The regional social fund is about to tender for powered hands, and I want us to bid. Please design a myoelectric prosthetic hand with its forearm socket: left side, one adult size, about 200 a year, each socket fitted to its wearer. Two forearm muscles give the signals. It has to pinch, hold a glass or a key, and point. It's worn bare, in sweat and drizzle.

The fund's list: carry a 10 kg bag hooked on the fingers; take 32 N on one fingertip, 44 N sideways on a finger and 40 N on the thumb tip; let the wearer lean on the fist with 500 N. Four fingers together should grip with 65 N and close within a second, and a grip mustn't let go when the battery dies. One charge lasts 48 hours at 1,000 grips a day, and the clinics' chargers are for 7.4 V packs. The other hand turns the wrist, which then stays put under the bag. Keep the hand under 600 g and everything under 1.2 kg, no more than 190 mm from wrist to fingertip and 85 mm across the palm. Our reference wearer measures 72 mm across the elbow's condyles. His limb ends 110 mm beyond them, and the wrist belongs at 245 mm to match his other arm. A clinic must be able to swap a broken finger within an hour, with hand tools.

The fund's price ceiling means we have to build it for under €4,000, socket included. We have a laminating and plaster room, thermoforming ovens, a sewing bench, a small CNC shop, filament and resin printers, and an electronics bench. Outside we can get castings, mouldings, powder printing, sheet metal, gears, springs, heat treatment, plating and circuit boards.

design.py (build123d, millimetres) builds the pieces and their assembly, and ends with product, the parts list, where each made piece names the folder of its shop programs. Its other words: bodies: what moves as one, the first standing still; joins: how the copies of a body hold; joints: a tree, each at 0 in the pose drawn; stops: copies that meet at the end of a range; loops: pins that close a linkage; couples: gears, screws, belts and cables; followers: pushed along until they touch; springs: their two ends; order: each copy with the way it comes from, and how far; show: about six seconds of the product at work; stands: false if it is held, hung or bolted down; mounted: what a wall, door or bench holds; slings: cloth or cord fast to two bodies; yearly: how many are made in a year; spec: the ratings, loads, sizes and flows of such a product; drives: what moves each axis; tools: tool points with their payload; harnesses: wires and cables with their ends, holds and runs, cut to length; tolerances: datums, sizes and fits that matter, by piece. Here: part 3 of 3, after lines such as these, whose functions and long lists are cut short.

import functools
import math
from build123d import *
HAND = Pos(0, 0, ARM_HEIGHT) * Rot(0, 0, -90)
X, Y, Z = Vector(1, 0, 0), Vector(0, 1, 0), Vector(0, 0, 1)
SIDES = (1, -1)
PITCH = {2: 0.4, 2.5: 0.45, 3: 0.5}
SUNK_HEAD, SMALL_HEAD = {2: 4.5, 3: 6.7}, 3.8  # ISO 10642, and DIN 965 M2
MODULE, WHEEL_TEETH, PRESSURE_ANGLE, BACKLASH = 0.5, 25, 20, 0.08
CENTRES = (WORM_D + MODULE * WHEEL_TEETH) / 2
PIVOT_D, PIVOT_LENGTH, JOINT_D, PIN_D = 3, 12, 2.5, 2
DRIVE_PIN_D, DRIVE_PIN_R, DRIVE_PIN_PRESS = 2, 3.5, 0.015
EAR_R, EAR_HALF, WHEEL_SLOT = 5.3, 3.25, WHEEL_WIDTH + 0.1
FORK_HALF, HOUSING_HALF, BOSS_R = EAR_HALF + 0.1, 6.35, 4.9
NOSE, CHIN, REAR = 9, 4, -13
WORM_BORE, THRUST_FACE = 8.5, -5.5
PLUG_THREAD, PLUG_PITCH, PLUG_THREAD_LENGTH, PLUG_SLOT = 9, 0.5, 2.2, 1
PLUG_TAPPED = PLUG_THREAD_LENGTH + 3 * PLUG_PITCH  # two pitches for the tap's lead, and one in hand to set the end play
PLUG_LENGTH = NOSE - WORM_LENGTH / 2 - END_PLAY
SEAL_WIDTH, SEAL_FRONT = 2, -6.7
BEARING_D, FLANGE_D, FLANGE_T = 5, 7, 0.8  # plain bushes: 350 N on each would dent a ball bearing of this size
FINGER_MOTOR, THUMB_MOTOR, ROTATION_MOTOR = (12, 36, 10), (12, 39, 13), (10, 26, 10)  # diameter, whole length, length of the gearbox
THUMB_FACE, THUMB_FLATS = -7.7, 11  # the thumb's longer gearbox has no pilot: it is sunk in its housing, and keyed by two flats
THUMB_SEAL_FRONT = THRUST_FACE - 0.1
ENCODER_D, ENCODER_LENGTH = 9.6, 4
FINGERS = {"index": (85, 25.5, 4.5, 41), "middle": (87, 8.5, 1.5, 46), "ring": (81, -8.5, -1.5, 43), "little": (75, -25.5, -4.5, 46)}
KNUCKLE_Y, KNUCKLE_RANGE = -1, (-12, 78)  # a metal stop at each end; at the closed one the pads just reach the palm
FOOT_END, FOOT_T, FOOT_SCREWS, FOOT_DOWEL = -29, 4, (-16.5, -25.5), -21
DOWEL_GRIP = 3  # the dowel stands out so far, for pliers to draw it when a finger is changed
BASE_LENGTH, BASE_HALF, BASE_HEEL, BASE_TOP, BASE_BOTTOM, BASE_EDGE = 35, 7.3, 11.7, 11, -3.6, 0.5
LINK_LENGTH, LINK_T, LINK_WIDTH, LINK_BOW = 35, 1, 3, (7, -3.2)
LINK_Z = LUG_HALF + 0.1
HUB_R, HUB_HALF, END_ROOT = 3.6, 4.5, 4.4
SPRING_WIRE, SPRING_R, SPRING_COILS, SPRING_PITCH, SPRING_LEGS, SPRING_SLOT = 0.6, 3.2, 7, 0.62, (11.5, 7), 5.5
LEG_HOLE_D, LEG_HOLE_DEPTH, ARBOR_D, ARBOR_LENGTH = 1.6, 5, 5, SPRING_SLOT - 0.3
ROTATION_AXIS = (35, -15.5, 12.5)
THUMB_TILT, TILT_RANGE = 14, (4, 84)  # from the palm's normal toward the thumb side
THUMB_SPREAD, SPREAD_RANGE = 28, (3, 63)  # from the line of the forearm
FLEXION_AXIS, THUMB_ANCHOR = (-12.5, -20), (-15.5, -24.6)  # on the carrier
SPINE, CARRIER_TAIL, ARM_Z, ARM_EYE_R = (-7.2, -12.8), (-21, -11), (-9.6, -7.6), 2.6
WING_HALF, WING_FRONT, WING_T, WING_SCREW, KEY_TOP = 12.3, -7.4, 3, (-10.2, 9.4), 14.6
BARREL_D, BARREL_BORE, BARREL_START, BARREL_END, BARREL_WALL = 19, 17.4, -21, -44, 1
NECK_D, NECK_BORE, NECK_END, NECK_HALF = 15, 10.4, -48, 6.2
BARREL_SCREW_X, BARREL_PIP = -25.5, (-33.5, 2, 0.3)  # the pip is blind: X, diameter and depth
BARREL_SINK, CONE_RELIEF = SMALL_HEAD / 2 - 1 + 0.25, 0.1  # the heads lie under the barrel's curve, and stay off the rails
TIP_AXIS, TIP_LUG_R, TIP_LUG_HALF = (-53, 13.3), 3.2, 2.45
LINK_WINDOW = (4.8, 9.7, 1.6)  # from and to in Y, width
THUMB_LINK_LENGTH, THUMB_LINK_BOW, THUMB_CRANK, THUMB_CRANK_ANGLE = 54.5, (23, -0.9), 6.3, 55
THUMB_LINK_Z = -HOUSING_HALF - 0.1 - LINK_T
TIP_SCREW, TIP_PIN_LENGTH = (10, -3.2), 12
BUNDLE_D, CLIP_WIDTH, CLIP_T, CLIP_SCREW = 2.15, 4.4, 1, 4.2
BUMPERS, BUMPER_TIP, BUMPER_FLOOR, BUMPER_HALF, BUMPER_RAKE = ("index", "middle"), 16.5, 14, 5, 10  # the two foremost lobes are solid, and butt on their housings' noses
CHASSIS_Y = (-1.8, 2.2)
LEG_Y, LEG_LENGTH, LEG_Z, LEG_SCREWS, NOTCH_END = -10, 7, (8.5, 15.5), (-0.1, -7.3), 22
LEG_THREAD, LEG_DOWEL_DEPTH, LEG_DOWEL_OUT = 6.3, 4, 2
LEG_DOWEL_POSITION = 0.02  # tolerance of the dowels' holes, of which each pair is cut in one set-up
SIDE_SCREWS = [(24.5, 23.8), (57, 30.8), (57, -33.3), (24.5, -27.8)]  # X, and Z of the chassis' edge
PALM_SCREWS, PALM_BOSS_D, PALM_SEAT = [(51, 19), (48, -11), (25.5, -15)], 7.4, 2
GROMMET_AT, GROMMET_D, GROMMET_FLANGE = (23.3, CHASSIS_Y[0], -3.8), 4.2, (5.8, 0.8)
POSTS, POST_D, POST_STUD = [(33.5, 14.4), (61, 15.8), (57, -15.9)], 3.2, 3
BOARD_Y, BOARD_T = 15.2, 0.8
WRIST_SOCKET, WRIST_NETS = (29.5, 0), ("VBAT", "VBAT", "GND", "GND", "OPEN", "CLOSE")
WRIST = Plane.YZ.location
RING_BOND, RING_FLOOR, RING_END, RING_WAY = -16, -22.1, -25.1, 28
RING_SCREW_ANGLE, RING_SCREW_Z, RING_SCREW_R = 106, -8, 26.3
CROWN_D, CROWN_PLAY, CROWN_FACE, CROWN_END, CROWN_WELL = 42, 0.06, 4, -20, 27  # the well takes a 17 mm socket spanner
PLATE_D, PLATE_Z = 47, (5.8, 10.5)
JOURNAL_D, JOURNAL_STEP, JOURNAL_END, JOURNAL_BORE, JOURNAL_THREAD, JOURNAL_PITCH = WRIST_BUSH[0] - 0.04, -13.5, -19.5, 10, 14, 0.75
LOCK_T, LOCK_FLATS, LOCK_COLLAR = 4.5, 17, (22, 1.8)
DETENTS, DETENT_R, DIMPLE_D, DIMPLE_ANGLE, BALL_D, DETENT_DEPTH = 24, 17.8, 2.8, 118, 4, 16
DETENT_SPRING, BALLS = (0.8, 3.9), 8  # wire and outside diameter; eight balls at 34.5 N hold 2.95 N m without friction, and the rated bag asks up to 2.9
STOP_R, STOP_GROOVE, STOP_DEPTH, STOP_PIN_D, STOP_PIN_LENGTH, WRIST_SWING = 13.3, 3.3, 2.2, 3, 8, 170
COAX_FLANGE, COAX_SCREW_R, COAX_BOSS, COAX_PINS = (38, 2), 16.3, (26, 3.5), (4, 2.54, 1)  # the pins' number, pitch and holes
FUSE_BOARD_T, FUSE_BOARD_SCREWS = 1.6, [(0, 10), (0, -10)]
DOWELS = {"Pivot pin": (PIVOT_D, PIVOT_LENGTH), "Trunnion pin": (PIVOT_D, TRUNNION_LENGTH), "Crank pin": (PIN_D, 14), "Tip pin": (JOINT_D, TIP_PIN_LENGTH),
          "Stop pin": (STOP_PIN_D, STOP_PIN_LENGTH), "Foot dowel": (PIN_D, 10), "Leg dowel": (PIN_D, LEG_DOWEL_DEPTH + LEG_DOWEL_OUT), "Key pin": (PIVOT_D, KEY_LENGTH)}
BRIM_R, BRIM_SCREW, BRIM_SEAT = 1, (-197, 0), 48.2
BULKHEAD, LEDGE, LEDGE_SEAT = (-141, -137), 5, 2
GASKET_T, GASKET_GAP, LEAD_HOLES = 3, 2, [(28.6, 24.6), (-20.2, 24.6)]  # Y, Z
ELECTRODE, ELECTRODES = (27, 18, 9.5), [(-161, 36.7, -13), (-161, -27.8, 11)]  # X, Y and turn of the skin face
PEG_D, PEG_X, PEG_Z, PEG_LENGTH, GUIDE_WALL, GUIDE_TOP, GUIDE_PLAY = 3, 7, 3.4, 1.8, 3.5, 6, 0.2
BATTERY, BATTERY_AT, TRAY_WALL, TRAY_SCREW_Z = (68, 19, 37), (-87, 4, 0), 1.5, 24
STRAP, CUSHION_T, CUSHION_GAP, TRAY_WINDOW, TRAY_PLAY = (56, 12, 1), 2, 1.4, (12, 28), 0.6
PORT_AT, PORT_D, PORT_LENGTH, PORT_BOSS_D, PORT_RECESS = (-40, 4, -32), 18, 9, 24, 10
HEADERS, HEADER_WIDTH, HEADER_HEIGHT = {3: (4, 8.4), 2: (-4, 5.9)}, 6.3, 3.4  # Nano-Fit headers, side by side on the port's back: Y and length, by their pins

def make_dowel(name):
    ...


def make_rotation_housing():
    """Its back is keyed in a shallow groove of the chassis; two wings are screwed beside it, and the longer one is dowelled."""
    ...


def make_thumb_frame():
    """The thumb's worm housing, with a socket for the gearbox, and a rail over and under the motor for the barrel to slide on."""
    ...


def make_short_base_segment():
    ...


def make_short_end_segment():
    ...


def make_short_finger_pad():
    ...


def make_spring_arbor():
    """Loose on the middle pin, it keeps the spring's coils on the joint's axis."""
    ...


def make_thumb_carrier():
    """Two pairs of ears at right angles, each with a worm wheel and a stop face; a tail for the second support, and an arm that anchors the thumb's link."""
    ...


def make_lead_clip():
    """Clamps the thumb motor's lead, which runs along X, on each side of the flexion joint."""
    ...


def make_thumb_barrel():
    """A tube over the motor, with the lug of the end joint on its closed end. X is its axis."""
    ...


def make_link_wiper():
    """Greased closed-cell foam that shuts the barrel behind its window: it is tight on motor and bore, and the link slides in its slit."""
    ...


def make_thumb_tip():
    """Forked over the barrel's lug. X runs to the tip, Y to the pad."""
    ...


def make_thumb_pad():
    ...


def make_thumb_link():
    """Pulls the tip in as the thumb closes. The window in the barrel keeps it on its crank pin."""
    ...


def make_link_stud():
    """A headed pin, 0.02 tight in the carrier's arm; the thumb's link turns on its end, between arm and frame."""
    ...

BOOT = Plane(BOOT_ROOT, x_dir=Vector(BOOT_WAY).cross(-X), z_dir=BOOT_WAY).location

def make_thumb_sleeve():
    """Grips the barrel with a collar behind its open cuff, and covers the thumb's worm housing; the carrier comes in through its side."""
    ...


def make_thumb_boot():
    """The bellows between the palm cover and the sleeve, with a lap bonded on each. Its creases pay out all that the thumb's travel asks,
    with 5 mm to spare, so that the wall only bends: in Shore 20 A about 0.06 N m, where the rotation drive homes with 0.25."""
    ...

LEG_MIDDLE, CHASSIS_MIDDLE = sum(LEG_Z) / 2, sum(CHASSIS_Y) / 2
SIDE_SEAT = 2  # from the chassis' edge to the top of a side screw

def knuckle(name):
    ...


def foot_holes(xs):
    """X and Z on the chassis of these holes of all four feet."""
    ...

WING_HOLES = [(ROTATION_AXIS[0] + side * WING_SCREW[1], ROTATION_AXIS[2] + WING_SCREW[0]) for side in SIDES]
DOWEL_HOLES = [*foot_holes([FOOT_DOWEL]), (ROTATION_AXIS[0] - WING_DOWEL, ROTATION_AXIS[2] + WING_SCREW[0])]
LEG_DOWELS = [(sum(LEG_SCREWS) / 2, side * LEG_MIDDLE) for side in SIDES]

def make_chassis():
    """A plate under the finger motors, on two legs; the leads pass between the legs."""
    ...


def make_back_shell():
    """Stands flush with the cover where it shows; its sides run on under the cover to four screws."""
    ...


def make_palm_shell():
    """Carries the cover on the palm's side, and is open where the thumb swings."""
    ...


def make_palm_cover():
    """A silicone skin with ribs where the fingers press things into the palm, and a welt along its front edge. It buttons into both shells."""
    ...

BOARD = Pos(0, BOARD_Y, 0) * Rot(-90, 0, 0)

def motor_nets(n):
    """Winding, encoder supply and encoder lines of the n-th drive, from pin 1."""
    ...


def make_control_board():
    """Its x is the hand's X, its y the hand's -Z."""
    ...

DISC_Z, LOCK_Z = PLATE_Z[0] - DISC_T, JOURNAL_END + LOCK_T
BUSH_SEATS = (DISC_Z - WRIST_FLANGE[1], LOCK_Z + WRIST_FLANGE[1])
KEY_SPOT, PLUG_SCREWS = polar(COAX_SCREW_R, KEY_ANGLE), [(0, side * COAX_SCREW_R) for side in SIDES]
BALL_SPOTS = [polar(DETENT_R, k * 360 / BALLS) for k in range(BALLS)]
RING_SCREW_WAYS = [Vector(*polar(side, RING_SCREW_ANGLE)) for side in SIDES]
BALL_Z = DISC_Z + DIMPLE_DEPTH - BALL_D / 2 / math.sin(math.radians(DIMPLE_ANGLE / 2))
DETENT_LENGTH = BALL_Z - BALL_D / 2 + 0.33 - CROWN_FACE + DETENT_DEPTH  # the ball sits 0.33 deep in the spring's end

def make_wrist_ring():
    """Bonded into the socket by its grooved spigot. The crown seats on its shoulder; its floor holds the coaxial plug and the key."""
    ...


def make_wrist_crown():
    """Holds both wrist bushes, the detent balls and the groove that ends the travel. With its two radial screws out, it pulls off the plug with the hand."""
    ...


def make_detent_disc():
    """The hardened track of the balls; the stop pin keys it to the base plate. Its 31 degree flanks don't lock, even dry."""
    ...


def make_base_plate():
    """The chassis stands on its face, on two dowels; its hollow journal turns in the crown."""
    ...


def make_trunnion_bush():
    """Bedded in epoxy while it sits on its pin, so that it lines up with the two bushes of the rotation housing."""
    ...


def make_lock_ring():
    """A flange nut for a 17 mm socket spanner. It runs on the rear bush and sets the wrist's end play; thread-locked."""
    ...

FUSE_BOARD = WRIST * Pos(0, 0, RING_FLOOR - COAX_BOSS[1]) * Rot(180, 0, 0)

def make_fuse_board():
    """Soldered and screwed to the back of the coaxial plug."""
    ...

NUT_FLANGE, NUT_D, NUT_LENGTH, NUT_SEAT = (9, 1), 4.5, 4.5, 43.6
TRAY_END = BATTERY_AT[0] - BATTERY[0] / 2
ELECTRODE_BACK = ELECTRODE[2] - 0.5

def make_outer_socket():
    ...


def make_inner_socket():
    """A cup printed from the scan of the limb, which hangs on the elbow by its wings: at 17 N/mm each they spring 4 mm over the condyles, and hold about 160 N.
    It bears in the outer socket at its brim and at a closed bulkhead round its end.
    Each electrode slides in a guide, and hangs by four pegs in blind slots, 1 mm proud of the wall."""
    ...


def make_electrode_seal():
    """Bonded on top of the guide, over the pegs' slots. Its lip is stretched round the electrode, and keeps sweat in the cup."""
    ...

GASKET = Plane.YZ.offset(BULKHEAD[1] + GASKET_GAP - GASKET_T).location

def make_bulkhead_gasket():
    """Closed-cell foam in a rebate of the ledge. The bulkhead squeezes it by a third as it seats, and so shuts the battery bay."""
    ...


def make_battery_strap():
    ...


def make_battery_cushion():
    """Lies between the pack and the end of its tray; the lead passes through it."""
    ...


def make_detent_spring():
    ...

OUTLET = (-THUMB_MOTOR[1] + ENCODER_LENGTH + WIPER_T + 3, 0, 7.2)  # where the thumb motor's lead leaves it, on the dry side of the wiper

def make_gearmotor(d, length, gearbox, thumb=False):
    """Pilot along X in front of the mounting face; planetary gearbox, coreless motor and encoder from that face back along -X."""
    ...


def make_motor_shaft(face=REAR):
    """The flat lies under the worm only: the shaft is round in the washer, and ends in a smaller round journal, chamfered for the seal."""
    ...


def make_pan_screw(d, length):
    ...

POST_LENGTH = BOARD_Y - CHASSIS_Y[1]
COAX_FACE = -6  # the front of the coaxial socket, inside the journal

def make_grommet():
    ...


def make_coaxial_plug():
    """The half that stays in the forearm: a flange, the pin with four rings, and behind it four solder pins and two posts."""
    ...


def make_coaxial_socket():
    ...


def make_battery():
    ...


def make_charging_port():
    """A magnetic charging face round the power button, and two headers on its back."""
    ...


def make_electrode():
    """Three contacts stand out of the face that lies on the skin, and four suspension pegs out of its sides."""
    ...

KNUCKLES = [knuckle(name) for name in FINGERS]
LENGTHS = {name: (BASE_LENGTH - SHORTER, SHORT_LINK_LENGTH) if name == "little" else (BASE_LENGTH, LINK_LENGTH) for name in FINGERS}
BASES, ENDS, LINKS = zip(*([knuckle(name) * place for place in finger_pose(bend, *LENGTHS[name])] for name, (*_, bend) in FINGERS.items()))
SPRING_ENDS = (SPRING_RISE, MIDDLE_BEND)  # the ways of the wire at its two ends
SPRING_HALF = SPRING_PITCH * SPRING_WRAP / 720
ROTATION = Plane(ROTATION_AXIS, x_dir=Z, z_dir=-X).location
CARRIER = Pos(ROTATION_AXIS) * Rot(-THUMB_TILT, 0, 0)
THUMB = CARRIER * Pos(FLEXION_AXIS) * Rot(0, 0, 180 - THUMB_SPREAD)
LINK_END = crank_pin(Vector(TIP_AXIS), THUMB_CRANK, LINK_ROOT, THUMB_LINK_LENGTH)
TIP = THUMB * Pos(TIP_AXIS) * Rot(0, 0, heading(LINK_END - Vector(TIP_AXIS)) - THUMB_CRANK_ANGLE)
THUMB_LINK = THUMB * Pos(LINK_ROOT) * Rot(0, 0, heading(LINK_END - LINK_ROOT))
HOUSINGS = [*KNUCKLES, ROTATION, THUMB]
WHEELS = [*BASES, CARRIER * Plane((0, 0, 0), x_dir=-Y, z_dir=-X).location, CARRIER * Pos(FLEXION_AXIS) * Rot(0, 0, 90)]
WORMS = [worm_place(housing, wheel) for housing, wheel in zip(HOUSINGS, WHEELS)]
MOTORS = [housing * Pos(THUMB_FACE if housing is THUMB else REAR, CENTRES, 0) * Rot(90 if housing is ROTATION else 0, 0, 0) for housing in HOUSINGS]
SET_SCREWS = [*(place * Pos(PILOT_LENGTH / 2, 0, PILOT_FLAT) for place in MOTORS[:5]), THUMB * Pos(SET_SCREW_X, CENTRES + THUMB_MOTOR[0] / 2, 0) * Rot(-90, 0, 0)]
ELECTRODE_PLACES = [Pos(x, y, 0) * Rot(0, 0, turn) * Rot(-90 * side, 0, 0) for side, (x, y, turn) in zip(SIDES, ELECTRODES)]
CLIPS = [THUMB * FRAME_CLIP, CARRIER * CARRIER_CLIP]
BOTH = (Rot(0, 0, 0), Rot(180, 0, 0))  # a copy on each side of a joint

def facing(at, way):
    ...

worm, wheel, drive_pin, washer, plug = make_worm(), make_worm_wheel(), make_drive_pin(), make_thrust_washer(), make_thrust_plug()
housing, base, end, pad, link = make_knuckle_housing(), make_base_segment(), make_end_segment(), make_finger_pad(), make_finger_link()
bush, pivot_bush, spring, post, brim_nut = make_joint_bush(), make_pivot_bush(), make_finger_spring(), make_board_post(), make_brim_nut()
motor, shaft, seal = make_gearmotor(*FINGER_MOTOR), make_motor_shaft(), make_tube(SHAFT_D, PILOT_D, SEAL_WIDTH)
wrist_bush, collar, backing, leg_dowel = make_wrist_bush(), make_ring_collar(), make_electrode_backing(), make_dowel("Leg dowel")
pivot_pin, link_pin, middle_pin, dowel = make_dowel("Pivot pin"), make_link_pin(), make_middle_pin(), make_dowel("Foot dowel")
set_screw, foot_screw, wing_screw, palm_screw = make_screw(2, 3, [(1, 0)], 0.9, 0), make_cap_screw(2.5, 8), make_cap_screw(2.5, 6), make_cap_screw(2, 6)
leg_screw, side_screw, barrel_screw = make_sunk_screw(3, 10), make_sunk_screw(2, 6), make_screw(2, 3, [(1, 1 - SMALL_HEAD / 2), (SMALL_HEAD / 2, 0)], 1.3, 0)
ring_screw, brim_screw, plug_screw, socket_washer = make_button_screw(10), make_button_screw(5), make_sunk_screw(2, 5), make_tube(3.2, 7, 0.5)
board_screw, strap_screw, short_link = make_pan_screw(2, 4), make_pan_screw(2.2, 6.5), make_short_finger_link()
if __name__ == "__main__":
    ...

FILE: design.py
    ball, detent_spring, electrode, clip = Solid.make_sphere(BALL_D / 2), make_detent_spring(), make_electrode(), make_lead_clip()
    arbor, electrode_seal, grommet = make_spring_arbor(), make_electrode_seal(), make_grommet()
    assembly = Compound(children=[
        HAND * make_outer_socket(),  # Outer socket-1
        HAND * make_inner_socket(),  # Inner socket-1
        *[HAND * facing((*BRIM_SCREW, side * NUT_SEAT), Z * side) * brim_nut for side in SIDES],  # Brim nut
        *[HAND * facing((*BRIM_SCREW, side * BRIM_SEAT), Z * side) * socket_washer for side in SIDES],  # Socket washer
        *[HAND * facing((*BRIM_SCREW, side * (BRIM_SEAT + 0.5)), Z * side) * brim_screw for side in SIDES],  # Brim screw
        *[HAND * place * electrode for place in ELECTRODE_PLACES],  # Electrode
        *[HAND * place * Pos(0, 0, ELECTRODE_BACK) * backing for place in ELECTRODE_PLACES],  # Electrode backing
        *[HAND * place * Pos(0, 0, GUIDE_TOP) * electrode_seal for place in ELECTRODE_PLACES],  # Electrode seal
        *[HAND * facing((BULKHEAD[0], *spot), X) * grommet for spot in LEAD_HOLES],  # Bulkhead grommet
        HAND * GASKET * make_bulkhead_gasket(),  # Bulkhead gasket-1
        HAND * Pos(BATTERY_AT) * Plane.YZ.offset(BATTERY[0] / 2).location * make_battery_cushion(),  # Battery cushion-1
        HAND * Pos(BATTERY_AT) * make_battery(),  # Battery-1
        HAND * Plane((TRAY_END, BATTERY_AT[1], 0), x_dir=Z, z_dir=-X).location * make_battery_strap(),  # Battery strap-1
        *[HAND * facing((TRAY_END - STRAP[2], BATTERY_AT[1], side * TRAY_SCREW_Z), -X) * strap_screw for side in SIDES],  # Strap screw
        HAND * Pos(PORT_AT) * make_charging_port(),  # Charging port-1
        HAND * WRIST * make_wrist_ring(),  # Wrist ring-1
        HAND * WRIST * Pos(*KEY_SPOT, RING_END) * make_dowel("Key pin"),  # Key pin-1
        *[HAND * WRIST * facing(way * RING_SCREW_R + Z * RING_SCREW_Z, way) * collar for way in RING_SCREW_WAYS],  # Ring collar
        *[HAND * WRIST * facing(way * RING_SCREW_R + Z * RING_SCREW_Z, way) * ring_screw for way in RING_SCREW_WAYS],  # Ring screw
        HAND * WRIST * make_wrist_crown(),  # Wrist crown-1
        *[HAND * WRIST * Pos(0, 0, z) * side * wrist_bush for z, side in zip(BUSH_SEATS, BOTH)],  # Wrist bush
        HAND * WRIST * Pos(0, 0, DISC_Z) * make_detent_disc(),  # Detent disc-1
        *[HAND * WRIST * Pos(*spot, CROWN_FACE - DETENT_DEPTH) * detent_spring for spot in BALL_SPOTS],  # Detent spring
        *[HAND * WRIST * Pos(*spot, BALL_Z) * ball for spot in BALL_SPOTS],  # Detent ball
        HAND * WRIST * make_base_plate(),  # Base plate-1
        HAND * WRIST * Pos(STOP_R, 0, CROWN_FACE - STOP_DEPTH + 0.5) * make_dowel("Stop pin"),  # Stop pin-1
        HAND * WRIST * Pos(0, 0, JOURNAL_END) * make_lock_ring(),  # Lock ring-1
        HAND * WRIST * make_coaxial_plug(),  # Coaxial plug-1
        HAND * WRIST * make_coaxial_socket(),  # Coaxial socket-1
        *[HAND * WRIST * Pos(*spot, RING_FLOOR + COAX_FLANGE[1]) * plug_screw for spot in PLUG_SCREWS],  # Plug screw
        HAND * FUSE_BOARD * make_fuse_board(),  # Fuse board-1
        *[HAND * FUSE_BOARD * Pos(*spot, FUSE_BOARD_T) * board_screw for spot in FUSE_BOARD_SCREWS],  # Fuse board screw
        *[HAND * WRIST * Pos(*spot, PLATE_Z[1] - LEG_DOWEL_OUT) * leg_dowel for spot in LEG_DOWELS],  # Leg dowel
        *[HAND * facing((PLATE_Z[0] + CONE_RELIEF, y, side * LEG_MIDDLE), -X) * leg_screw for side in SIDES for y in LEG_SCREWS],  # Leg screw
        HAND * make_chassis(),  # Chassis-1
        *[HAND * place * housing for place in KNUCKLES],  # Knuckle housing
        *[HAND * facing((x, CHASSIS_Y[0] - FOOT_T, z), -Y) * foot_screw for x, z in foot_holes(FOOT_SCREWS)],  # Foot screw
        *[HAND * facing((x, CHASSIS_Y[0] - FOOT_T - DOWEL_GRIP, z), Y) * dowel for x, z in DOWEL_HOLES],  # Foot dowel
        HAND * ROTATION * make_rotation_housing(),  # Rotation housing-1
        *[HAND * facing((x, CHASSIS_Y[0] - WING_T, z), -Y) * wing_screw for x, z in WING_HOLES],  # Wing screw
        HAND * THUMB * make_thumb_frame(),  # Thumb frame-1
        *[HAND * place * motor for place in MOTORS[:4]],  # Finger motor
        *[HAND * place * shaft for place in WORMS[:4]],  # Finger motor shaft
        HAND * MOTORS[4] * make_gearmotor(*ROTATION_MOTOR),  # Rotation motor-1
        HAND * WORMS[4] * shaft,  # Rotation motor shaft-1
        HAND * MOTORS[5] * make_gearmotor(*THUMB_MOTOR, thumb=True),  # Thumb motor-1
        HAND * WORMS[5] * make_motor_shaft(THUMB_FACE),  # Thumb motor shaft-1

        *[HAND * place * Pos(0, 0, 3) * set_screw for place in SET_SCREWS],  # Motor screw
        *[HAND * place * facing((THUMB_SEAL_FRONT if place is THUMB else SEAL_FRONT, CENTRES, 0), -X) * seal for place in HOUSINGS],  # Shaft seal
        *[HAND * place * facing((THRUST_FACE, CENTRES, 0), X) * washer for place in HOUSINGS],  # Thrust washer
        *[HAND * place * worm for place in WORMS],  # Worm
        *[HAND * place * facing((NOSE - PLUG_LENGTH, CENTRES, 0), X) * plug for place in HOUSINGS],  # Thrust plug
        *[HAND * place * wheel for place in WHEELS],  # Worm wheel
        *[HAND * place * Pos(DRIVE_PIN_R, 0, 0.05 - EAR_HALF) * drive_pin for place in WHEELS],  # Drive pin
        *[HAND * place * Pos(0, 0, -PIVOT_LENGTH / 2) * pivot_pin for place in (*BASES, WHEELS[5])],  # Pivot pin
        *[HAND * place * side * Pos(0, 0, HOUSING_HALF - FLANGE_T) * pivot_bush for place in HOUSINGS for side in BOTH],  # Pivot bush
        *[HAND * place * base for place in BASES[:3]],  # Base segment
        HAND * BASES[3] * make_short_base_segment(),  # Short base segment-1
        *[HAND * place * end for place in ENDS[:3]],  # End segment
        HAND * ENDS[3] * make_short_end_segment(),  # Short end segment-1
        HAND * ENDS[0] * pad,  # Touch pad-1
        *[HAND * place * pad for place in ENDS[1:3]],  # Finger pad
        HAND * ENDS[3] * make_short_finger_pad(),  # Short finger pad-1
        *[HAND * place * side * Pos(0, 0, HUB_HALF) * bush for place in ENDS for side in BOTH],  # Joint bush
        *[HAND * place * middle_pin for place in ENDS],  # Middle pin
        *[HAND * place * Pos(0, 0, -ARBOR_LENGTH / 2) * arbor for place in ENDS],  # Spring arbor
        *[HAND * place * Pos(x, 0, 0) * spring for place, (x, _) in zip(BASES, LENGTHS.values())],  # Finger spring
        *[HAND * place * Pos(0, 0, z) * link for place in LINKS[:3] for z in (LINK_Z, -LINK_Z - LINK_T)],  # Finger link
        *[HAND * LINKS[3] * Pos(0, 0, z) * short_link for z in (LINK_Z, -LINK_Z - LINK_T)],  # Short finger link
        *[HAND * place * Pos(x, 0, 0) * link_pin for place, (_, length) in zip(LINKS, LENGTHS.values()) for x in (0, length)],  # Link pin
        HAND * CARRIER * make_thumb_carrier(),  # Thumb carrier-1
        HAND * CARRIER * facing((HOUSING_HALF - FLANGE_T, 0, 0), -X) * make_dowel("Trunnion pin"),  # Trunnion pin-1
        HAND * facing((PLATE_Z[1], *ROTATION_AXIS[1:]), X) * make_trunnion_bush(),  # Trunnion bush-1
        HAND * THUMB * Pos(0, CENTRES, 0) * make_thumb_barrel(),  # Thumb barrel-1
        HAND * THUMB * Pos(0, CENTRES, 0) * Plane.YZ.offset(BARREL_END + BARREL_WALL).location * make_link_wiper(),  # Link wiper-1
        *[HAND * THUMB * facing((BARREL_SCREW_X, CENTRES + side * (BARREL_D / 2 - 0.25), 0), Y * side) * barrel_screw for side in SIDES],  # Barrel screw
        *[HAND * THUMB * Pos(TIP_AXIS) * side * Pos(0, 0, TIP_LUG_HALF) * bush for side in BOTH],  # Joint bush
        HAND * TIP * make_thumb_tip(),  # Thumb tip-1
        HAND * TIP * make_thumb_pad(),  # Thumb pad-1
        HAND * TIP * Pos(0, 0, -TIP_PIN_LENGTH / 2) * make_dowel("Tip pin"),  # Tip pin-1
        HAND * TIP * facing((*TIP_SCREW, 0), -Y) * make_pan_screw(2, 3),  # Tip screw-1
        HAND * THUMB_LINK * Pos(0, 0, THUMB_LINK_Z) * make_thumb_link(),  # Thumb link-1
        HAND * CARRIER * facing((*THUMB_ANCHOR, ARM_Z[0]), -Z) * make_link_stud(),  # Link stud-1
        HAND * THUMB * Pos(LINK_END - Z * (NECK_HALF + LINK_WINDOW[2])) * make_dowel("Crank pin"),  # Crank pin-1
        *[HAND * facing((x, CHASSIS_Y[1], z), Y) * post for x, z in POSTS],  # Board post
        HAND * BOARD * make_control_board(),  # Control board-1
        *[HAND * facing((x, BOARD_Y + BOARD_T, z), Y) * board_screw for x, z in POSTS],  # Board screw
        *[HAND * place * clip for place in CLIPS],  # Lead clip
        *[HAND * place * Pos(0, CLIP_SCREW, CLIP_T) * board_screw for place in CLIPS],  # Clip screw
        HAND * facing(GROMMET_AT, Y) * grommet,  # Grommet-1
        HAND * make_back_shell(),  # Back shell-1
        *[HAND * facing((x, CHASSIS_MIDDLE, z + math.copysign(SIDE_SEAT, z)), Z * z) * side_screw for x, z in SIDE_SCREWS],  # Side screw
        HAND * make_palm_shell(),  # Palm shell-1
        *[HAND * facing((x, CHASSIS_Y[0] - PALM_SEAT, z), -Y) * palm_screw for x, z in PALM_SCREWS],  # Palm screw
        HAND * make_palm_cover(),  # Palm cover-1
        HAND * BOOT * make_thumb_boot(),  # Thumb boot-1
        HAND * THUMB * make_thumb_sleeve(),  # Thumb sleeve-1
    ])


# ---------------------------------------------------------------- the product

def at(place, *point):
    return [round(v, 3) for v in (HAND * place * Pos(*point or (0, 0, 0))).position]


def way(place, direction):
    return [round(v, 5) for v in (HAND * place * Pos(direction.normalized())).position - (HAND * place).position]


def copies(name, *numbers):
    return [f"{name}-{n}" for n in numbers]


def pair(name, n):
    """The n-th two copies of a piece."""
    return copies(name, 2 * n - 1, 2 * n)


def put(names, place, direction, travel, **more):
    return {"put": [names] if isinstance(names, str) else names, "from": way(place, direction), "travel": travel, **more}


def hinge(name, on, moves, place, axis, **more):
    return {"name": name, "type": "hinge", "on": on, "moves": moves, "at": at(place), "axis": way(place, axis), **more}


def made(name, material, finish, **more):
    return {name: {"folder": name.lower().replace(" ", "_"), "material": material, "finish": finish, **more}}


def thread(male, d, pitch, start, end):
    return {"male": male, "d": d, "pitch": pitch, "from": start, "to": end}


PALM = Location()
CHAMPAGNE, PALE, SAGE = "#d9ccb2 paint", "#dcd6cb aluminium", "#a3a690 rubber"
NOSE_THREAD = [thread(False, PLUG_THREAD, PLUG_PITCH, (NOSE, CENTRES, 0), (NOSE - PLUG_TAPPED, CENTRES, 0))]
GEARMOTORS = {"Finger motor": ("coreless DC gear motor 12 mm 7.4 V 2.5 W, planetary 36:1, with magnetic encoder", 21),
              "Rotation motor": ("coreless DC gear motor 10 mm 7.4 V 1 W, planetary 36:1, with magnetic encoder", 11),
              "Thumb motor": ("coreless DC gear motor 12 mm 7.4 V 2.5 W, planetary 100:1, with magnetic encoder", 24)}
COAXIAL = "coaxial wrist plug (slip ring), 4 poles, 12 V 5 A"

pieces = {
    **made("Outer socket", "PA12", "#17181d paint"),
    **made("Inner socket", "PA12", "#2b2b2e plastic"),
    **made("Electrode backing", "foam", "black rubber"),
    **made("Electrode seal", "rubber EPDM", "black rubber"),
    **made("Bulkhead gasket", "foam", "black rubber"),
    **made("Brim nut", "stainless steel 303", "stainless steel"),
    **made("Battery strap", "aluminium 5052-H32", "aluminium"),
    **made("Battery cushion", "foam", "black rubber"),
    **made("Wrist ring", "aluminium 6061-T6", "aluminium"),
    **made("Ring collar", "stainless steel 303", "stainless steel"),
    **made("Fuse board", "FR4", "green plastic"),
    **made("Detent disc", "stainless steel 420", "stainless steel"),
    **made("Wrist crown", "aluminium 7075-T6", "aluminium"),
    **made("Detent spring", "stainless steel 304", "stainless steel"),
    **made("Base plate", "aluminium 7075-T6", "aluminium", threads=[thread(True, JOURNAL_THREAD, JOURNAL_PITCH, (0, 0, JOURNAL_END), (0, 0, LOCK_Z))]),
    **made("Lock ring", "stainless steel 303", "stainless steel", threads=[thread(False, JOURNAL_THREAD, JOURNAL_PITCH, (0, 0, 0), (0, 0, LOCK_T))]),
    **made("Chassis", "aluminium 7075-T6", "aluminium"),
    **made("Knuckle housing", "aluminium 7075-T6", PALE, threads=NOSE_THREAD),
    **made("Rotation housing", "aluminium 7075-T6", PALE, threads=NOSE_THREAD),
    **made("Thumb frame", "aluminium 7075-T6", PALE, threads=NOSE_THREAD),
    **made("Thrust washer", "phosphor bronze", "bronze"),
    **made("Worm", "stainless steel 420", "chrome"),
    **made("Thrust plug", "phosphor bronze", "nickel", threads=[thread(True, PLUG_THREAD, PLUG_PITCH, (0, 0, PLUG_LENGTH), (0, 0, PLUG_LENGTH - PLUG_THREAD_LENGTH))]),
    **made("Worm wheel", "stainless steel 420", "dark grey paint"),
    **made("Drive pin", "stainless steel 420", "stainless steel"),
    **made("Pivot bush", "phosphor bronze", "nickel"),
    **made("Base segment", "aluminium 7075-T6", PALE),
    **made("Short base segment", "aluminium 7075-T6", PALE),
    **made("End segment", "aluminium A356", CHAMPAGNE),
    **made("Short end segment", "aluminium A356", CHAMPAGNE),
    **made("Finger pad", "silicone", "#cfc6b0 rubber"),
    **made("Touch pad", "silicone", "#c2bfb2 rubber", folder="finger_pad"),  # a conductive grade on conductive glue, for touch screens
    **made("Short finger pad", "silicone", "#cfc6b0 rubber"),
    **made("Joint bush", "acetal (POM)", "dark grey plastic"),
    **made("Spring arbor", "acetal (POM)", "dark grey plastic"),
    **made("Finger spring", "stainless spring steel 301", "stainless steel", flexible=True),
    **made("Finger link", "stainless spring steel 301", "stainless steel"),
    **made("Short finger link", "stainless spring steel 301", "stainless steel"),
    **made("Link pin", "stainless steel 304", "stainless steel", set=True),
    **made("Middle pin", "stainless steel 304", "stainless steel", set=True),
    **made("Thumb carrier", "aluminium 7075-T6", PALE),
    **made("Trunnion bush", "phosphor bronze", "bronze"),
    **made("Thumb barrel", "aluminium 7075-T6", PALE),
    **made("Link wiper", "foam", "black rubber"),
    **made("Thumb tip", "aluminium A356", "aluminium"),
    **made("Thumb pad", "silicone", "#b9b7b2 rubber"),
    **made("Thumb link", "stainless spring steel 301", "stainless steel"),
    **made("Link stud", "phosphor bronze", "bronze"),
    **made("Lead clip", "PA12", "dark grey plastic"),
    **made("Control board", "FR4", "green plastic"),
    **made("Back shell", "PA12", "#f3f0e8 paint"),
    **made("Palm shell", "PA12", "#8d8672 plastic"),
    **made("Palm cover", "silicone", SAGE),
    **made("Thumb boot", "silicone", SAGE),
    **made("Thumb sleeve", "silicone", SAGE),
    **{name: {"bought": kind, "material": "steel", "finish": "nickel", "grams": grams} for name, (kind, grams) in GEARMOTORS.items()},
    **{name + " shaft": {"bought": kind, "material": "stainless steel", "finish": "stainless steel", "grams": 1} for name, (kind, _) in GEARMOTORS.items()},
    **{name: {"bought": f"hardened stainless dowel pin {d} p6 x {length}", "material": "stainless steel 420", "finish": "stainless steel", "grams": round(0.006 * d * d * length, 2)}
       for name, (d, length) in DOWELS.items()},
    "Barrel screw": {"bought": "countersunk screw DIN 965 M2 x 3, A2", "material": "stainless steel", "finish": "stainless steel", "grams": 0.1,
                     "threads": [thread(True, 2, PITCH[2], (0, 0, 1 - SMALL_HEAD / 2), (0, 0, -3))]},
    "Shaft seal": {"bought": "lip seal 3x6x2", "material": "rubber NBR", "finish": "black rubber", "grams": 0.1},
    **{name: {"bought": "split rubber grommet 2 x 4.2, for 4 mm plate", "material": "rubber", "finish": "black rubber", "grams": 0.1} for name in ("Grommet", "Bulkhead grommet")},
    "Coaxial plug": {"bought": COAXIAL, "material": "PA6", "finish": "black plastic", "grams": 7,
                     "threads": [thread(False, 2, PITCH[2], (*spot, RING_FLOOR - COAX_BOSS[1]), (*spot, RING_FLOOR)) for spot in FUSE_BOARD_SCREWS]},
    "Wrist bush": {"bought": "flanged plain bush of bearing polymer, 15 x 17 x 9, 80 MPa", "material": "PA6-GF30", "finish": "dark grey plastic", "grams": 1},
    "Coaxial socket": {"bought": COAXIAL, "material": "PA6", "finish": "black plastic", "grams": 2},
    "Battery": {"bought": "lithium-ion pack 2S 7.4 V 3450 mAh with 5 A cut-out and thermistor", "material": "PVC", "finish": "blue plastic", "grams": 102},
    "Charging port": {"bought": "magnetic charging port with power switch, 8.4 V 6 A", "material": "PC", "finish": "black plastic", "grams": 6},
    "Electrode": {"bought": "myoelectric electrode with suspension pegs and fixed-gain amplifier, 27 x 18 x 9.5, 5 to 8.4 V", "material": "ABS", "finish": "grey plastic", "grams": 4.5},
    "Board post": {"bought": "round spacer M2 x 13, male and female", "material": "brass", "finish": "brass", "grams": 0.8,
                   "threads": [thread(True, 2, PITCH[2], (0, 0, 0), (0, 0, -POST_STUD)), thread(False, 2, PITCH[2], (0, 0, POST_LENGTH), (0, 0, POST_LENGTH - 5))]},
    **{name: {"bought": size, "finish": "stainless steel"} for name, size in {
        "Detent ball": "BALL 4", "Fuse board screw": "ISO7045 M2x4", "Socket washer": "ISO7089 M3",
        "Brim screw": "ISO7380 M3x5", "Ring screw": "ISO7380 M3x10", "Strap screw": "TAPPING 2.2x6.5", "Plug screw": "ISO10642 M2x5",
        "Foot screw": "ISO4762 M2.5x8", "Wing screw": "ISO4762 M2.5x6", "Palm screw": "ISO4762 M2x6", "Leg screw": "ISO10642 M3x10",
        "Side screw": "ISO10642 M2x6", "Board screw": "ISO7045 M2x4", "Clip screw": "ISO7045 M2x4", "Tip screw": "ISO7045 M2x3",
        "Motor screw": "ISO4026 M2x3"}.items()},
}

bodies = {
    "socket": [],
    "palm": ["Base plate-1", "Stop pin-1", "Lock ring-1", "Coaxial socket-1", "Trunnion bush-1", "Chassis-1", "Control board-1", "Back shell-1", "Palm shell-1",
             "Palm cover-1", "Grommet-1", "Detent disc-1", *pair("Leg dowel", 1), *pair("Wing screw", 1), *copies("Foot screw", *range(1, 9)), "Foot dowel-5",
             *(c for name in ("Leg screw", "Foot dowel", "Side screw") for c in copies(name, 1, 2, 3, 4)),
             *(c for name in ("Board post", "Board screw", "Palm screw") for c in copies(name, 1, 2, 3))],
    "carrier": ["Link stud-1", "Thumb boot-1", "Lead clip-2", "Clip screw-2"],
    "thumb": ["Thumb barrel-1", "Link wiper-1", "Thumb sleeve-1", "Lead clip-1", "Clip screw-1", *pair("Barrel screw", 1), *pair("Joint bush", 5)],
    "thumb tip": ["Thumb tip-1", "Thumb pad-1", "Tip pin-1", "Tip screw-1", "Crank pin-1"],
    "thumb link": ["Thumb link-1"],
}
# The lock ring's glue is thread lock. The sleeve is not pressed, but stretched over the barrel
# All machine screws take thread lock, and pressed pins other than the foot dowels retaining compound, which is not listed
joins = [["Wrist ring-1", "Outer socket-1", "glue"], ["Charging port-1", "Outer socket-1", "glue"], ["Stop pin-1", "Base plate-1", "press"],
         ["Coaxial socket-1", "Base plate-1", "glue"], ["Trunnion bush-1", "Base plate-1", "glue"], ["Link wiper-1", "Thumb barrel-1", "glue"],
         ["Link stud-1", "Thumb carrier-1", "press"], ["Crank pin-1", "Thumb tip-1", "press"], ["Tip pin-1", "Thumb tip-1", "press"],
         ["Lock ring-1", "Base plate-1", "glue"], ["Thumb pad-1", "Thumb tip-1", "glue"], ["Thumb sleeve-1", "Thumb barrel-1", "press"], ["Grommet-1", "Chassis-1", "snap"],
         ["Palm cover-1", "Back shell-1", "snap"], ["Palm cover-1", "Palm shell-1", "snap"], ["Thumb boot-1", "Thumb sleeve-1", "glue"], ["Thumb boot-1", "Palm cover-1", "glue"],
         ["Key pin-1", "Wrist ring-1", "press"], *([c, "Chassis-1", "press"] for c in ("Foot dowel-5", *pair("Leg dowel", 1))),
         *([f"Electrode backing-{n}", f"Electrode-{n}", "glue"] for n in (1, 2)), *([c, "Thumb barrel-1", "press"] for c in pair("Joint bush", 5)),
         *([c, "Wrist crown-1", "press"] for c in pair("Wrist bush", 1)), ["Bulkhead gasket-1", "Outer socket-1", "glue"],
         *([c, "Inner socket-1", how] for name, how in (("Electrode seal", "glue"), ("Bulkhead grommet", "snap")) for c in pair(name, 1))]
joints = [
    hinge("wrist", "socket", "palm", PALM, X, range=[-WRIST_SWING, WRIST_SWING], holds_by=["Detent ball-1", "Detent disc-1"]),
    hinge("thumb rotation", "palm", "carrier", ROTATION, -Z, range=[THUMB_TILT - TILT_RANGE[1], THUMB_TILT - TILT_RANGE[0]]),
    hinge("thumb flexion", "carrier", "thumb", THUMB, Z, range=[THUMB_SPREAD - SPREAD_RANGE[1], THUMB_SPREAD - SPREAD_RANGE[0]]),
    hinge("thumb end joint", "thumb", "thumb tip", TIP, Z),
    hinge("thumb link", "carrier", "thumb link", THUMB_LINK * Pos(0, 0, THUMB_LINK_Z), Z),
]
loops = [{"between": ["thumb link", "thumb tip"], "at": at(THUMB_LINK, THUMB_LINK_LENGTH, 0, THUMB_LINK_Z), "axis": way(THUMB, Z)}]
couples, drives, springs, followers, groups = [], [], [], [], []

for n, spot in enumerate(BALL_SPOTS, 1):
    bodies[f"ball {n}"] = [f"Detent ball-{n}"]
    floor = CROWN_FACE - DETENT_DEPTH
    joints.append({"name": f"detent {n}", "type": "slide", "on": "socket", "moves": f"ball {n}", "at": at(WRIST, *spot, BALL_Z), "axis": way(WRIST, Z), "range": [-1, 0]})
    followers.append({"joint": f"detent {n}", "between": [f"Detent ball-{n}", "Detent disc-1"], "toward": 1})
    springs.append({"copy": f"Detent spring-{n}", "from": ["socket", at(WRIST, *spot, floor)], "to": [f"ball {n}", at(WRIST, *spot, floor + DETENT_LENGTH)]})

# Each drive: its joint, the body and copy of its housing, those of the link with the wheel, its motor, and rated and peak N m and degrees a second.
# A 12 mm motor gives 5.2 mN m at 1.33 A and runs free at 17,300 rpm; gearbox, worm and thrust faces pass 22% of it.
# Fingers, 900:1: 1 N m each on 55 mm is a power grip of 73 N. Thumb, 2500:1: 2.7 N m on 77 mm presses 35 N against the locked fingers.
BASE_COPIES = [*copies("Base segment", 1, 2, 3), "Short base segment-1"]
PIVOTS = [*copies("Pivot pin", 1, 2, 3, 4), "Trunnion pin-1", "Pivot pin-5"]  # each is open at both ends, for a drift
DRIVES = [*((name, "palm", f"Knuckle housing-{n}", f"{name} base", BASE_COPIES[n - 1], "Finger motor", n, 0.5, 1, 115) for n, name in enumerate(FINGERS, 1)),
          ("thumb rotation", "palm", "Rotation housing-1", "carrier", "Thumb carrier-1", "Rotation motor", 1, 0.25, 0.5, 90),
          ("thumb flexion", "thumb", "Thumb frame-1", "carrier", "Thumb carrier-1", "Thumb motor", 1, 1.35, 2.7, 41)]
for n, (joint, held, case, driven, ears, kind, number, rated, peak, speed) in enumerate(DRIVES, 1):
    place, gearmotor = HOUSINGS[n - 1], [f"{kind}-{number}", f"{kind} shaft-{number}"]
    seal, pivot = f"Shaft seal-{n}", PIVOTS[n - 1]
    bodies[held] += [case, gearmotor[0], *pair("Pivot bush", n), seal, *(f"{name}-{n}" for name in ("Motor screw", "Thrust washer", "Thrust plug"))]
    bodies[driven] = sorted({*bodies.get(driven, []), ears, f"Worm wheel-{n}", f"Drive pin-{n}", pivot})
    bodies[f"{joint} worm"] = [f"Worm-{n}", gearmotor[1]]
    joins.append([f"Thrust plug-{n}", case, "glue"])  # thread lock
    joins += [*([c, case, "press"] for c in (*pair("Pivot bush", n), seal)), [pivot, ears, "press"], [f"Drive pin-{n}", ears, "press"]]
    joints.append(hinge(f"{joint} worm", held, f"{joint} worm", WORMS[n - 1], Z))
    couples.append({"follows": f"{joint} worm", "drive": joint, "ratio": -WHEEL_TEETH, "between": [f"Worm-{n}", f"Worm wheel-{n}"]})
    drives.append({"joint": joint, "by": gearmotor, "rated": rated, "peak": peak, "speed": speed})
    groups.append({"group": f"drive {n}", "steps": [
        {"put": [case]},
        *(put(c, place, Z * side, 6) for c, side in zip(pair("Pivot bush", n), SIDES)),
        put(seal, place, -X, 40), put(gearmotor, place, -X, 55), put(f"Motor screw-{n}", SET_SCREWS[n - 1], Z, 10),
        *(put(f"{name}-{n}", place, X, 20) for name in ("Thrust washer", "Worm", "Thrust plug"))]})

TIPS = [("End segment-1", "Touch pad-1"), ("End segment-2", "Finger pad-1"), ("End segment-3", "Finger pad-2"), ("Short end segment-1", "Short finger pad-1")]
for n, (name, (tip, tip_skin), root, first, second, strut) in enumerate(zip(FINGERS, TIPS, KNUCKLES, BASES, ENDS, LINKS), 1):
    links = pair("Short finger link", 1) if name == "little" else pair("Finger link", n)
    bodies[f"{name} base"] += [f"Middle pin-{n}", f"Finger spring-{n}", f"Spring arbor-{n}"]
    bodies[f"{name} end"] = [tip, tip_skin, *pair("Joint bush", n)]
    bodies[f"{name} link"] = links + pair("Link pin", n)
    joins += [[tip_skin, tip, "glue"], [f"Middle pin-{n}", BASE_COPIES[n - 1], "stake"], [f"Foot dowel-{n}", "Chassis-1", "press"],
              *([c, tip, "press"] for c in pair("Joint bush", n)), *([p, c, how] for p in pair("Link pin", n) for c, how in zip(links, ("press", "stake")))]
    joints += [hinge(name, "palm", f"{name} base", root, -Z, range=[limit - FINGERS[name][3] for limit in KNUCKLE_RANGE]),
               hinge(f"{name} middle joint", f"{name} base", f"{name} end", second, -Z), hinge(f"{name} link", "palm", f"{name} link", strut, -Z)]
    loops.append({"between": [f"{name} link", f"{name} end"], "at": at(strut, LENGTHS[name][1], 0, 0), "axis": way(root, Z)})
    springs.append({"copy": f"Finger spring-{n}", **{
        end: [f"{name} {owner}", at(first * Pos(LENGTHS[name][0], 0, 0) * Rot(0, 0, angle), side * leg, -side * SPRING_R, -side * SPRING_HALF)]
        for end, owner, angle, side, leg in zip(("from", "to"), ("base", "end"), SPRING_ENDS, (-1, 1), SPRING_LEGS)}})
    groups += [
        {"group": f"{name} base", "steps": [{"put": [BASE_COPIES[n - 1]]}, put(f"Worm wheel-{n}", first, -X, 16), put(f"Drive pin-{n}", first, Z, 12)]},
        {"group": f"{name} spring", "steps": [{"put": [f"Finger spring-{n}"]}, put(f"Spring arbor-{n}", second, Z, 8)]},
        {"group": f"{name} end", "steps": [{"put": [tip]}, put(tip_skin, second, -Y, 10), put(f"@{name} spring", second, -X - Y, 20),
                                          *(put(c, second, Z * side, 8) for c, side in zip(pair("Joint bush", n), SIDES))]},
        {"group": name, "steps": [{"put": [f"@drive {n}"]}, put(f"@{name} base", root, -Y, 20), put(f"Pivot pin-{n}", root, Z, 16),
                                  put(f"@{name} end", first, X, 25), put(f"Middle pin-{n}", root, Z, 16),
                                  put(links, root, -X - Y * 0.25, 45), put(pair("Link pin", n), root, Z, 16)]}]

order = [
    *groups,
    {"group": "carrier", "steps": [{"put": ["Thumb carrier-1"]}, put("Worm wheel-5", CARRIER, Y, 16),
                                   put("Drive pin-5", CARRIER, X, 10), put("Worm wheel-6", CARRIER, -Y, 16), put("Drive pin-6", CARRIER, Z, 10)]},
    {"group": "barrel", "steps": [{"put": ["Thumb barrel-1"]}, put("Link wiper-1", THUMB, X, 25),
                                  *(put(c, THUMB, Z * side, 12) for c, side in zip(pair("Joint bush", 5), SIDES))]},
    {"group": "thumb tip", "steps": [{"put": ["Thumb tip-1"]}, put("Thumb pad-1", TIP, Y, 15), put("Tip screw-1", TIP, -Y, 8)]},
    {"group": "thumb", "steps": [
        {"put": ["@carrier"]}, put("@drive 6", THUMB, Y, 25), put("Pivot pin-5", THUMB, Z, 16),
        put("Thumb link-1", THUMB, Y, 20), put("Link stud-1", THUMB, -Z, 8), put("@barrel", THUMB, -X, 30),
        *(put(c, THUMB, Y * side, 8) for c, side in zip(pair("Barrel screw", 1), SIDES)),
        put("@thumb tip", THUMB, -X, 15), put("Tip pin-1", THUMB, Z, 16), put("Crank pin-1", THUMB, -Z, 16),
        put("@drive 5", ROTATION, Y, 20), put("Trunnion pin-1", CARRIER, -X, 30)]},
    {"group": "base plate", "steps": [{"put": ["Base plate-1"]}, put("Stop pin-1", WRIST, -Z, 30), put("Trunnion bush-1", WRIST, Z, 8)]},
    {"group": "crown", "steps": [{"put": ["Wrist crown-1"]},
                                 *(put(c, WRIST, Z * side, 18) for c, side in zip(pair("Wrist bush", 1), SIDES)),
                                 *(put(copies(name, *range(1, BALLS + 1)), WRIST, Z, 18) for name in ("Detent spring", "Detent ball"))]},
    {"group": "hand", "steps": [
        {"put": ["Chassis-1"]},
        *(step for n, name in enumerate(FINGERS, 1) for step in (
            put(f"@{name}", knuckle(name), X, 45), put(f"Foot dowel-{n}", PALM, -Y, 12), put(pair("Foot screw", n), PALM, -Y, 12))),
        put("@thumb", PALM, -Y, 30), put("Foot dowel-5", PALM, -Y, 8), put(pair("Wing screw", 1), PALM, -Y, 10),
        put(pair("Leg dowel", 1), PALM, -X, 8), put("@base plate", PALM, -X, 15), put(copies("Leg screw", 1, 2, 3, 4), PALM, -X, 40),
        put("Detent disc-1", PALM, -X, 30), put("@crown", PALM, -X, 30), put("Lock ring-1", PALM, -X, 10), put("Coaxial socket-1", PALM, -X, 20),
        put(copies("Board post", 1, 2, 3), PALM, Y, 20), put("Control board-1", PALM, Y, 15), put(copies("Board screw", 1, 2, 3), PALM, Y, 10),
        put("Grommet-1", PALM, -X, 6), put(pair("Lead clip", 1), THUMB, Z, 10), put(pair("Clip screw", 1), THUMB, Z, 10),
        put("Palm shell-1", PALM, -Y, 15), put(copies("Palm screw", 1, 2, 3), PALM, -Y, 22),
        put("Back shell-1", PALM, Y, 35), put(pair("Side screw", 1), PALM, Z, 12), put(pair("Side screw", 2), PALM, -Z, 12),
        put("Palm cover-1", PALM, -Y, 40), put("Thumb boot-1", BOOT, Z, 40), put("Thumb sleeve-1", THUMB, -X, 90)]},
    {"put": ["Outer socket-1"]},
    {"group": "ring", "steps": [{"put": ["Wrist ring-1"]}, put("Key pin-1", PALM, -X, 10)]},
    put("@ring", PALM, X, 30), put("Battery cushion-1", PALM, -X, 250),
    put("Battery-1", PALM, -X, 250), put("Battery strap-1", PALM, -X, 180), put(pair("Strap screw", 1), PALM, -X, 180),
    put("Bulkhead gasket-1", PALM, -X, 180),
    {"group": "inner socket", "steps": [{"put": ["Inner socket-1"]}, put(pair("Bulkhead grommet", 1), PALM, X, 15),
                                        *(put(f"{name}-{n}", place, Z, 15) for n, place in enumerate(ELECTRODE_PLACES, 1)
                                          for name in ("Electrode", "Electrode seal", "Electrode backing"))]},
    put("@inner socket", PALM, -X, 180),
    *(step for n, side in enumerate(SIDES, 1) for step in (
        put(f"Brim nut-{n}", PALM, -Z * side, 10), put(f"Socket washer-{n}", PALM, Z * side, 5), put(f"Brim screw-{n}", PALM, Z * side, 8))),
    {"group": "plug", "steps": [{"put": ["Coaxial plug-1"]}, put("Fuse board-1", PALM, -X, 8), put(pair("Fuse board screw", 1), PALM, -X, 10)]},
    put("@plug", PALM, X, 45), put(pair("Plug screw", 1), PALM, X, 35), put("Charging port-1", PALM, -Z, 16),
    put("@hand", PALM, X, 45),
    *(step for n, out in enumerate(RING_SCREW_WAYS, 1) for step in (put(f"Ring collar-{n}", WRIST, out, 8), put(f"Ring screw-{n}", WRIST, out, 14))),
]


def grip(index, others, rotation, flexion, **more):
    knuckles = {name: (index if name == "index" else others) - bend for name, (*_, bend) in FINGERS.items()}
    return {**knuckles, "thumb rotation": rotation, "thumb flexion": flexion, **more}


def lead_end(on, by, place, point, out, row, **more):
    return {"on": on, "by": by, "at": at(place, *point), "out": way(place, out), "row": way(place, row), **more}


def gripped(by, place, point, along):
    return {"by": by, "at": at(place, *point), "along": way(place, along)}


def taped(on, *where):
    return {**gripped("tape", *where), "on": on}


def led(*points):
    return [at(PALM, *point) for point in points]


def motor_lead(n, point, out, row, run, **holds):
    """The six leads that a gear motor comes with, to its socket on the board."""
    joint, *_, kind, number = DRIVES[n - 1][:7]
    wires = zip(motor_nets(n), ("red", "black", "orange", "brown", "yellow", "green"), (0.65, 0.65, 0.01, 0.01, 0.001, 0.001))
    return {"name": f"{joint} lead".capitalize(), "after": "Board screw-1", "holds": holds, "runs": [["motor", *run, "board"]],
            "ends": {"motor": lead_end(f"{kind}-{number}", "lead", MOTORS[n - 1], point, out, row, pitch=0.75),
                     "board": {"board": "Control board-1", "ref": f"J{n + 1}", "keyed": "a numbered sleeve on each lead"}},
            "wires": [[net, f"motor.{k}", f"board.{k}", f"AWG{30 if k < 3 else 32} silicone {colour}", amps] for k, (net, colour, amps) in enumerate(wires, 1)]}


def socket_lead(name, after, first, second, run, wires, **holds):
    return {"name": name, "after": after, "ends": {"a": first, "b": second}, "holds": holds, "runs": [["a", *run, "b"]],
            "wires": [[net, f"a.{k}", f"b.{k}", size, amps] for k, (net, size, amps) in enumerate(wires, 1)]}


def fuse_board(n, **more):
    return {"board": "Fuse board-1", "ref": f"J{n}", **more}


def electrode_lead(n, signal, run):
    """It passes the bulkhead in a grommet, which is then filled with silicone."""
    wires = [(net, f"AWG28 silicone {colour}", 0.002) for net, colour in (("VSKIN", "red"), ("GND", "black"), (signal, "white"))]
    side = -SIDES[n - 1]
    outlet = lead_end(f"Electrode-{n}", "lead", ELECTRODE_PLACES[n - 1], (0, side * ELECTRODE[1] / 2, ELECTRODE_BACK - 0.8), Y * side, X, pitch=1)
    return socket_lead(f"Electrode lead {n}", f"Electrode seal-{n}", outlet, fuse_board(n + 2, keyed="a numbered sleeve on each lead", fitted_in_place=True), run, wires,
                       bulkhead=gripped(f"Bulkhead grommet-{n}", PALM, (sum(BULKHEAD) / 2, *LEAD_HOLES[n - 1]), X))


def port_header(pins):
    return lead_end("Charging port-1", f"Nano-Fit {pins}", Pos(PORT_AT), (0, HEADERS[pins][0], PORT_LENGTH + HEADER_HEIGHT), Z, X)


# PACK, then SWITCHED: 7.4 V from the pack's 5 A cut-out through the port's power switch, which stops all drives, to the fuse board.
# VBAT: behind the 4 A fuse, through the slip ring to three double bridges; 3.6 A with all six motors at their rated torque.
# The bridges limit each motor to 1.33 A. The motors give this last squeeze two at a time and for 0.3 s; then the worms hold and the bridges sleep.
# VSKIN: behind a 50 mA resettable fuse, for the electrodes, 4 mA. +3V3: 12 mA on average and 30 at most, for the processor and the radio by which gains and grips are set.
# +3V3_ENC: 60 mA for the six encoders, from U7, which is on only while a motor runs; the worms keep the count true in between.
# 17 mA at rest, and 25 mA more for 1000 grips a day, use nine tenths of the pack in 74 hours.
# The processor reads VBAT: at 6.6 V it warns by sounding the motors, and under 6.2 V it only opens the hand.
# Index and thumb flexion: bridge U2, sockets J2 and J7. Middle and ring: U3, J3 and J4. Little and thumb rotation: U4, J5 and J6.
# Each encoder shares its motor's lead. The electrodes reach the processor's converters through the slip ring, J1 and two dividers.
REAR_END = ((-FINGER_MOTOR[1], 0, 0), -X, Z)

harnesses = [
    socket_lead("Wrist lead", "Board screw-1", lead_end("Coaxial socket-1", "lead", PALM, (COAX_FACE, 0, 0), X, Z, pitch=1), {"board": "Control board-1", "ref": "J1", "fitted_in_place": True},
                [33, *led((8, 2.5, 0), (14, 7, 0))],
                [(net, f"AWG26 silicone {colour}", 1.8) if net in ("VBAT", "GND") else (net, f"AWG28 silicone {colour}", 0.001)
                 for net, colour in zip(WRIST_NETS, ("red", "red", "black", "black", "white", "blue"))]),
    motor_lead(5, (ENCODER_LENGTH / 2 - ROTATION_MOTOR[1], ENCODER_D / 2, 0), Y, Z,
               [35, *led((22, -6, -22), (19.4, -8, -13), (18, -7, -7)), "notch", 19, *led((15.5, 8, -9))], notch=taped("Chassis-1", PALM, (PLATE_Z[1] + 5, CHASSIS_MIDDLE, 1.3 - LEG_Z[0]), Y)),
    motor_lead(6, OUTLET, X, Y, [25, "frame", 28.5, at(THUMB, -2, 2, 8.8), "carrier", 40, *led((26.3, -13, 11), (24, -12, 1)), "notch", 31, *led((18, 6, 2), (14.5, 9, 9))],
               frame=gripped("Lead clip-1", CLIPS[0], (0, 0, BUNDLE_D / 2), -X),
               carrier=gripped("Lead clip-2", CLIPS[1], (0, 0, BUNDLE_D / 2), X),
               notch=gripped("Grommet-1", PALM, (GROMMET_AT[0], CHASSIS_MIDDLE, GROMMET_AT[2]), Y)),
    motor_lead(1, *REAR_END, [39, *led((23, 7.5, 17), (14, 11.5, 12.5))]),
    motor_lead(2, *REAR_END, [38, *led((24, 9.5, 5.5), (14.5, 13.5, 4))]),
    motor_lead(3, *REAR_END, [34, *led((23, 8.5, -5.5), (13.5, 13, -6))]),
    motor_lead(4, *REAR_END, [31, *led((19.5, 11.5, -19), (29, 16, -19.8))]),
    socket_lead("Battery lead", "Strap screw-1", lead_end("Battery-1", "lead", Pos(BATTERY_AT), (BATTERY[0] / 2, 2.5, 0), X, Z, pitch=1.8),
                port_header(3), [80, *led((-43, 12, 10), (-42, 26, 6), (-42, 22, -6), (-41, 9, -6))],
                [("PACK", "AWG22 silicone red", 3.6), ("GND", "AWG22 silicone black", 3.6), ("NTC", "AWG26 silicone yellow", 0.001)]),
    socket_lead("Supply lead", "Plug screw-1", port_header(2), fuse_board(2, after="Fuse board-1"),
                [80, *led((-42, -5, -4), (-44, -17, 2), (-43, -12, 15), (-37, -8, 4))], [("SWITCHED", "AWG22 silicone red", 3.6), ("GND", "AWG22 silicone black", 3.6)]),
    electrode_lead(1, "OPEN", [37, *led((-154, 35, 23)), "bulkhead", 175, *led((-115, 24, 12), (-88, 22, -16), (-64, 26, 0), (-54, 18, 22), (-47, 12, 21), (-40, 9, 10))]),
    electrode_lead(2, "CLOSE", [37, *led((-154, -26.5, 23)), "bulkhead", 175, *led((-118, -19, 14), (-100, -18, -8), (-76, -16, 16), (-58, -22, 0), (-50, -18, -14), (-44, -8, -3), (-39, 3, 1))]),
]

product = {
    "name": "Myoelectric left hand with forearm socket",
    "yearly": 200,
    "pieces": pieces,
    "bodies": bodies,
    "joins": joins,
    "joints": joints,
    "loops": loops,
    "couples": couples,
    "followers": followers,
    "springs": springs,
    "stops": [*({"joint": "wrist", "at": side * WRIST_SWING, "between": ["Stop pin-1", "Wrist crown-1"]} for side in SIDES),
              *({"joint": joint, "at": next(j["range"][0] for j in joints if j["name"] == joint), "between": [ears, case]} for joint, _, case, _, ears, *_ in DRIVES),
              *({"joint": joint, "at": KNUCKLE_RANGE[1] - FINGERS[joint][3], "between": [ears, case]} for joint, _, case, _, ears, *_ in DRIVES[:4])],
    "slings": [["Thumb boot-1", "palm", "thumb"]],  # bonded to cover and sleeve with silicone; its middle rides on the carrier
    "drives": drives,
    "tools": [{"on": c, "at": at(place, length - 5, BASE_BOTTOM, 0), "payload_kg": 2.5}  # a bag of 10 kg, hooked on four fingers
              for c, place, (length, _) in zip(BASE_COPIES, BASES, LENGTHS.values())],
    "tolerances": {"Base plate": {"features": [{"at": [*spot, PLATE_Z[1] - LEG_DOWEL_OUT / 2], "position": LEG_DOWEL_POSITION} for spot in LEG_DOWELS]},
                   "Chassis": {"features": [{"at": [PLATE_Z[1] + LEG_DOWEL_DEPTH / 2, *spot], "position": LEG_DOWEL_POSITION} for spot in LEG_DOWELS]}},
    "harnesses": harnesses,
    "order": order,
    "show": [
        {"move": grip(-8, -8, 0, -32), "seconds": 0.9},  # opens
        {"move": grip(28, 31, 6, -12), "seconds": 0.8},  # closes as round a glass
        {"move": grip(-8, -8, -50, -30, wrist=45), "seconds": 1.1},  # lets go; the thumb swings aside, and the wearer turns the wrist
        {"move": grip(-8, 66, -50, 0), "seconds": 0.9},  # points at a touch screen
        {"move": grip(55, 66, -50, 12), "seconds": 0.7},  # closes as on a key
        {"move": grip(0, 0, 0, -22, wrist=0), "seconds": 1.1},
        {"move": dict.fromkeys([*FINGERS, "thumb flexion"], 0), "seconds": 0.8},  # pinches
    ],
    "stands": False,
    "mounted": ["Inner socket-1"],  # worn on the limb
    "spec": {"grams": 960,
             "volts": 7.4, "run_hours": 48,
             "loads": [{"on": "End segment-1", "newtons": 32, "way": way(ENDS[0], Y), "at": at(ENDS[0], 38, -4.7, 0)},
                       {"on": "End segment-2", "newtons": 44, "way": way(ENDS[1], -Z), "at": at(ENDS[1], 24, 0, 5)},
                       {"on": "Thumb tip-1", "newtons": 40, "way": way(TIP, -Y), "at": at(TIP, 20, 1.9, 0)},
                       {"on": "Chassis-1", "newtons": 500, "way": way(PALM, -X), "at": at(PALM, 70, 0, 8)},
                       {"on": "Knuckle housing-2", "newtons": 500, "way": way(PALM, -X), "at": at(KNUCKLES[1], NOSE, BUMPER_FLOOR + 1, 0)}]},  # the whole lean, under one lobe
}
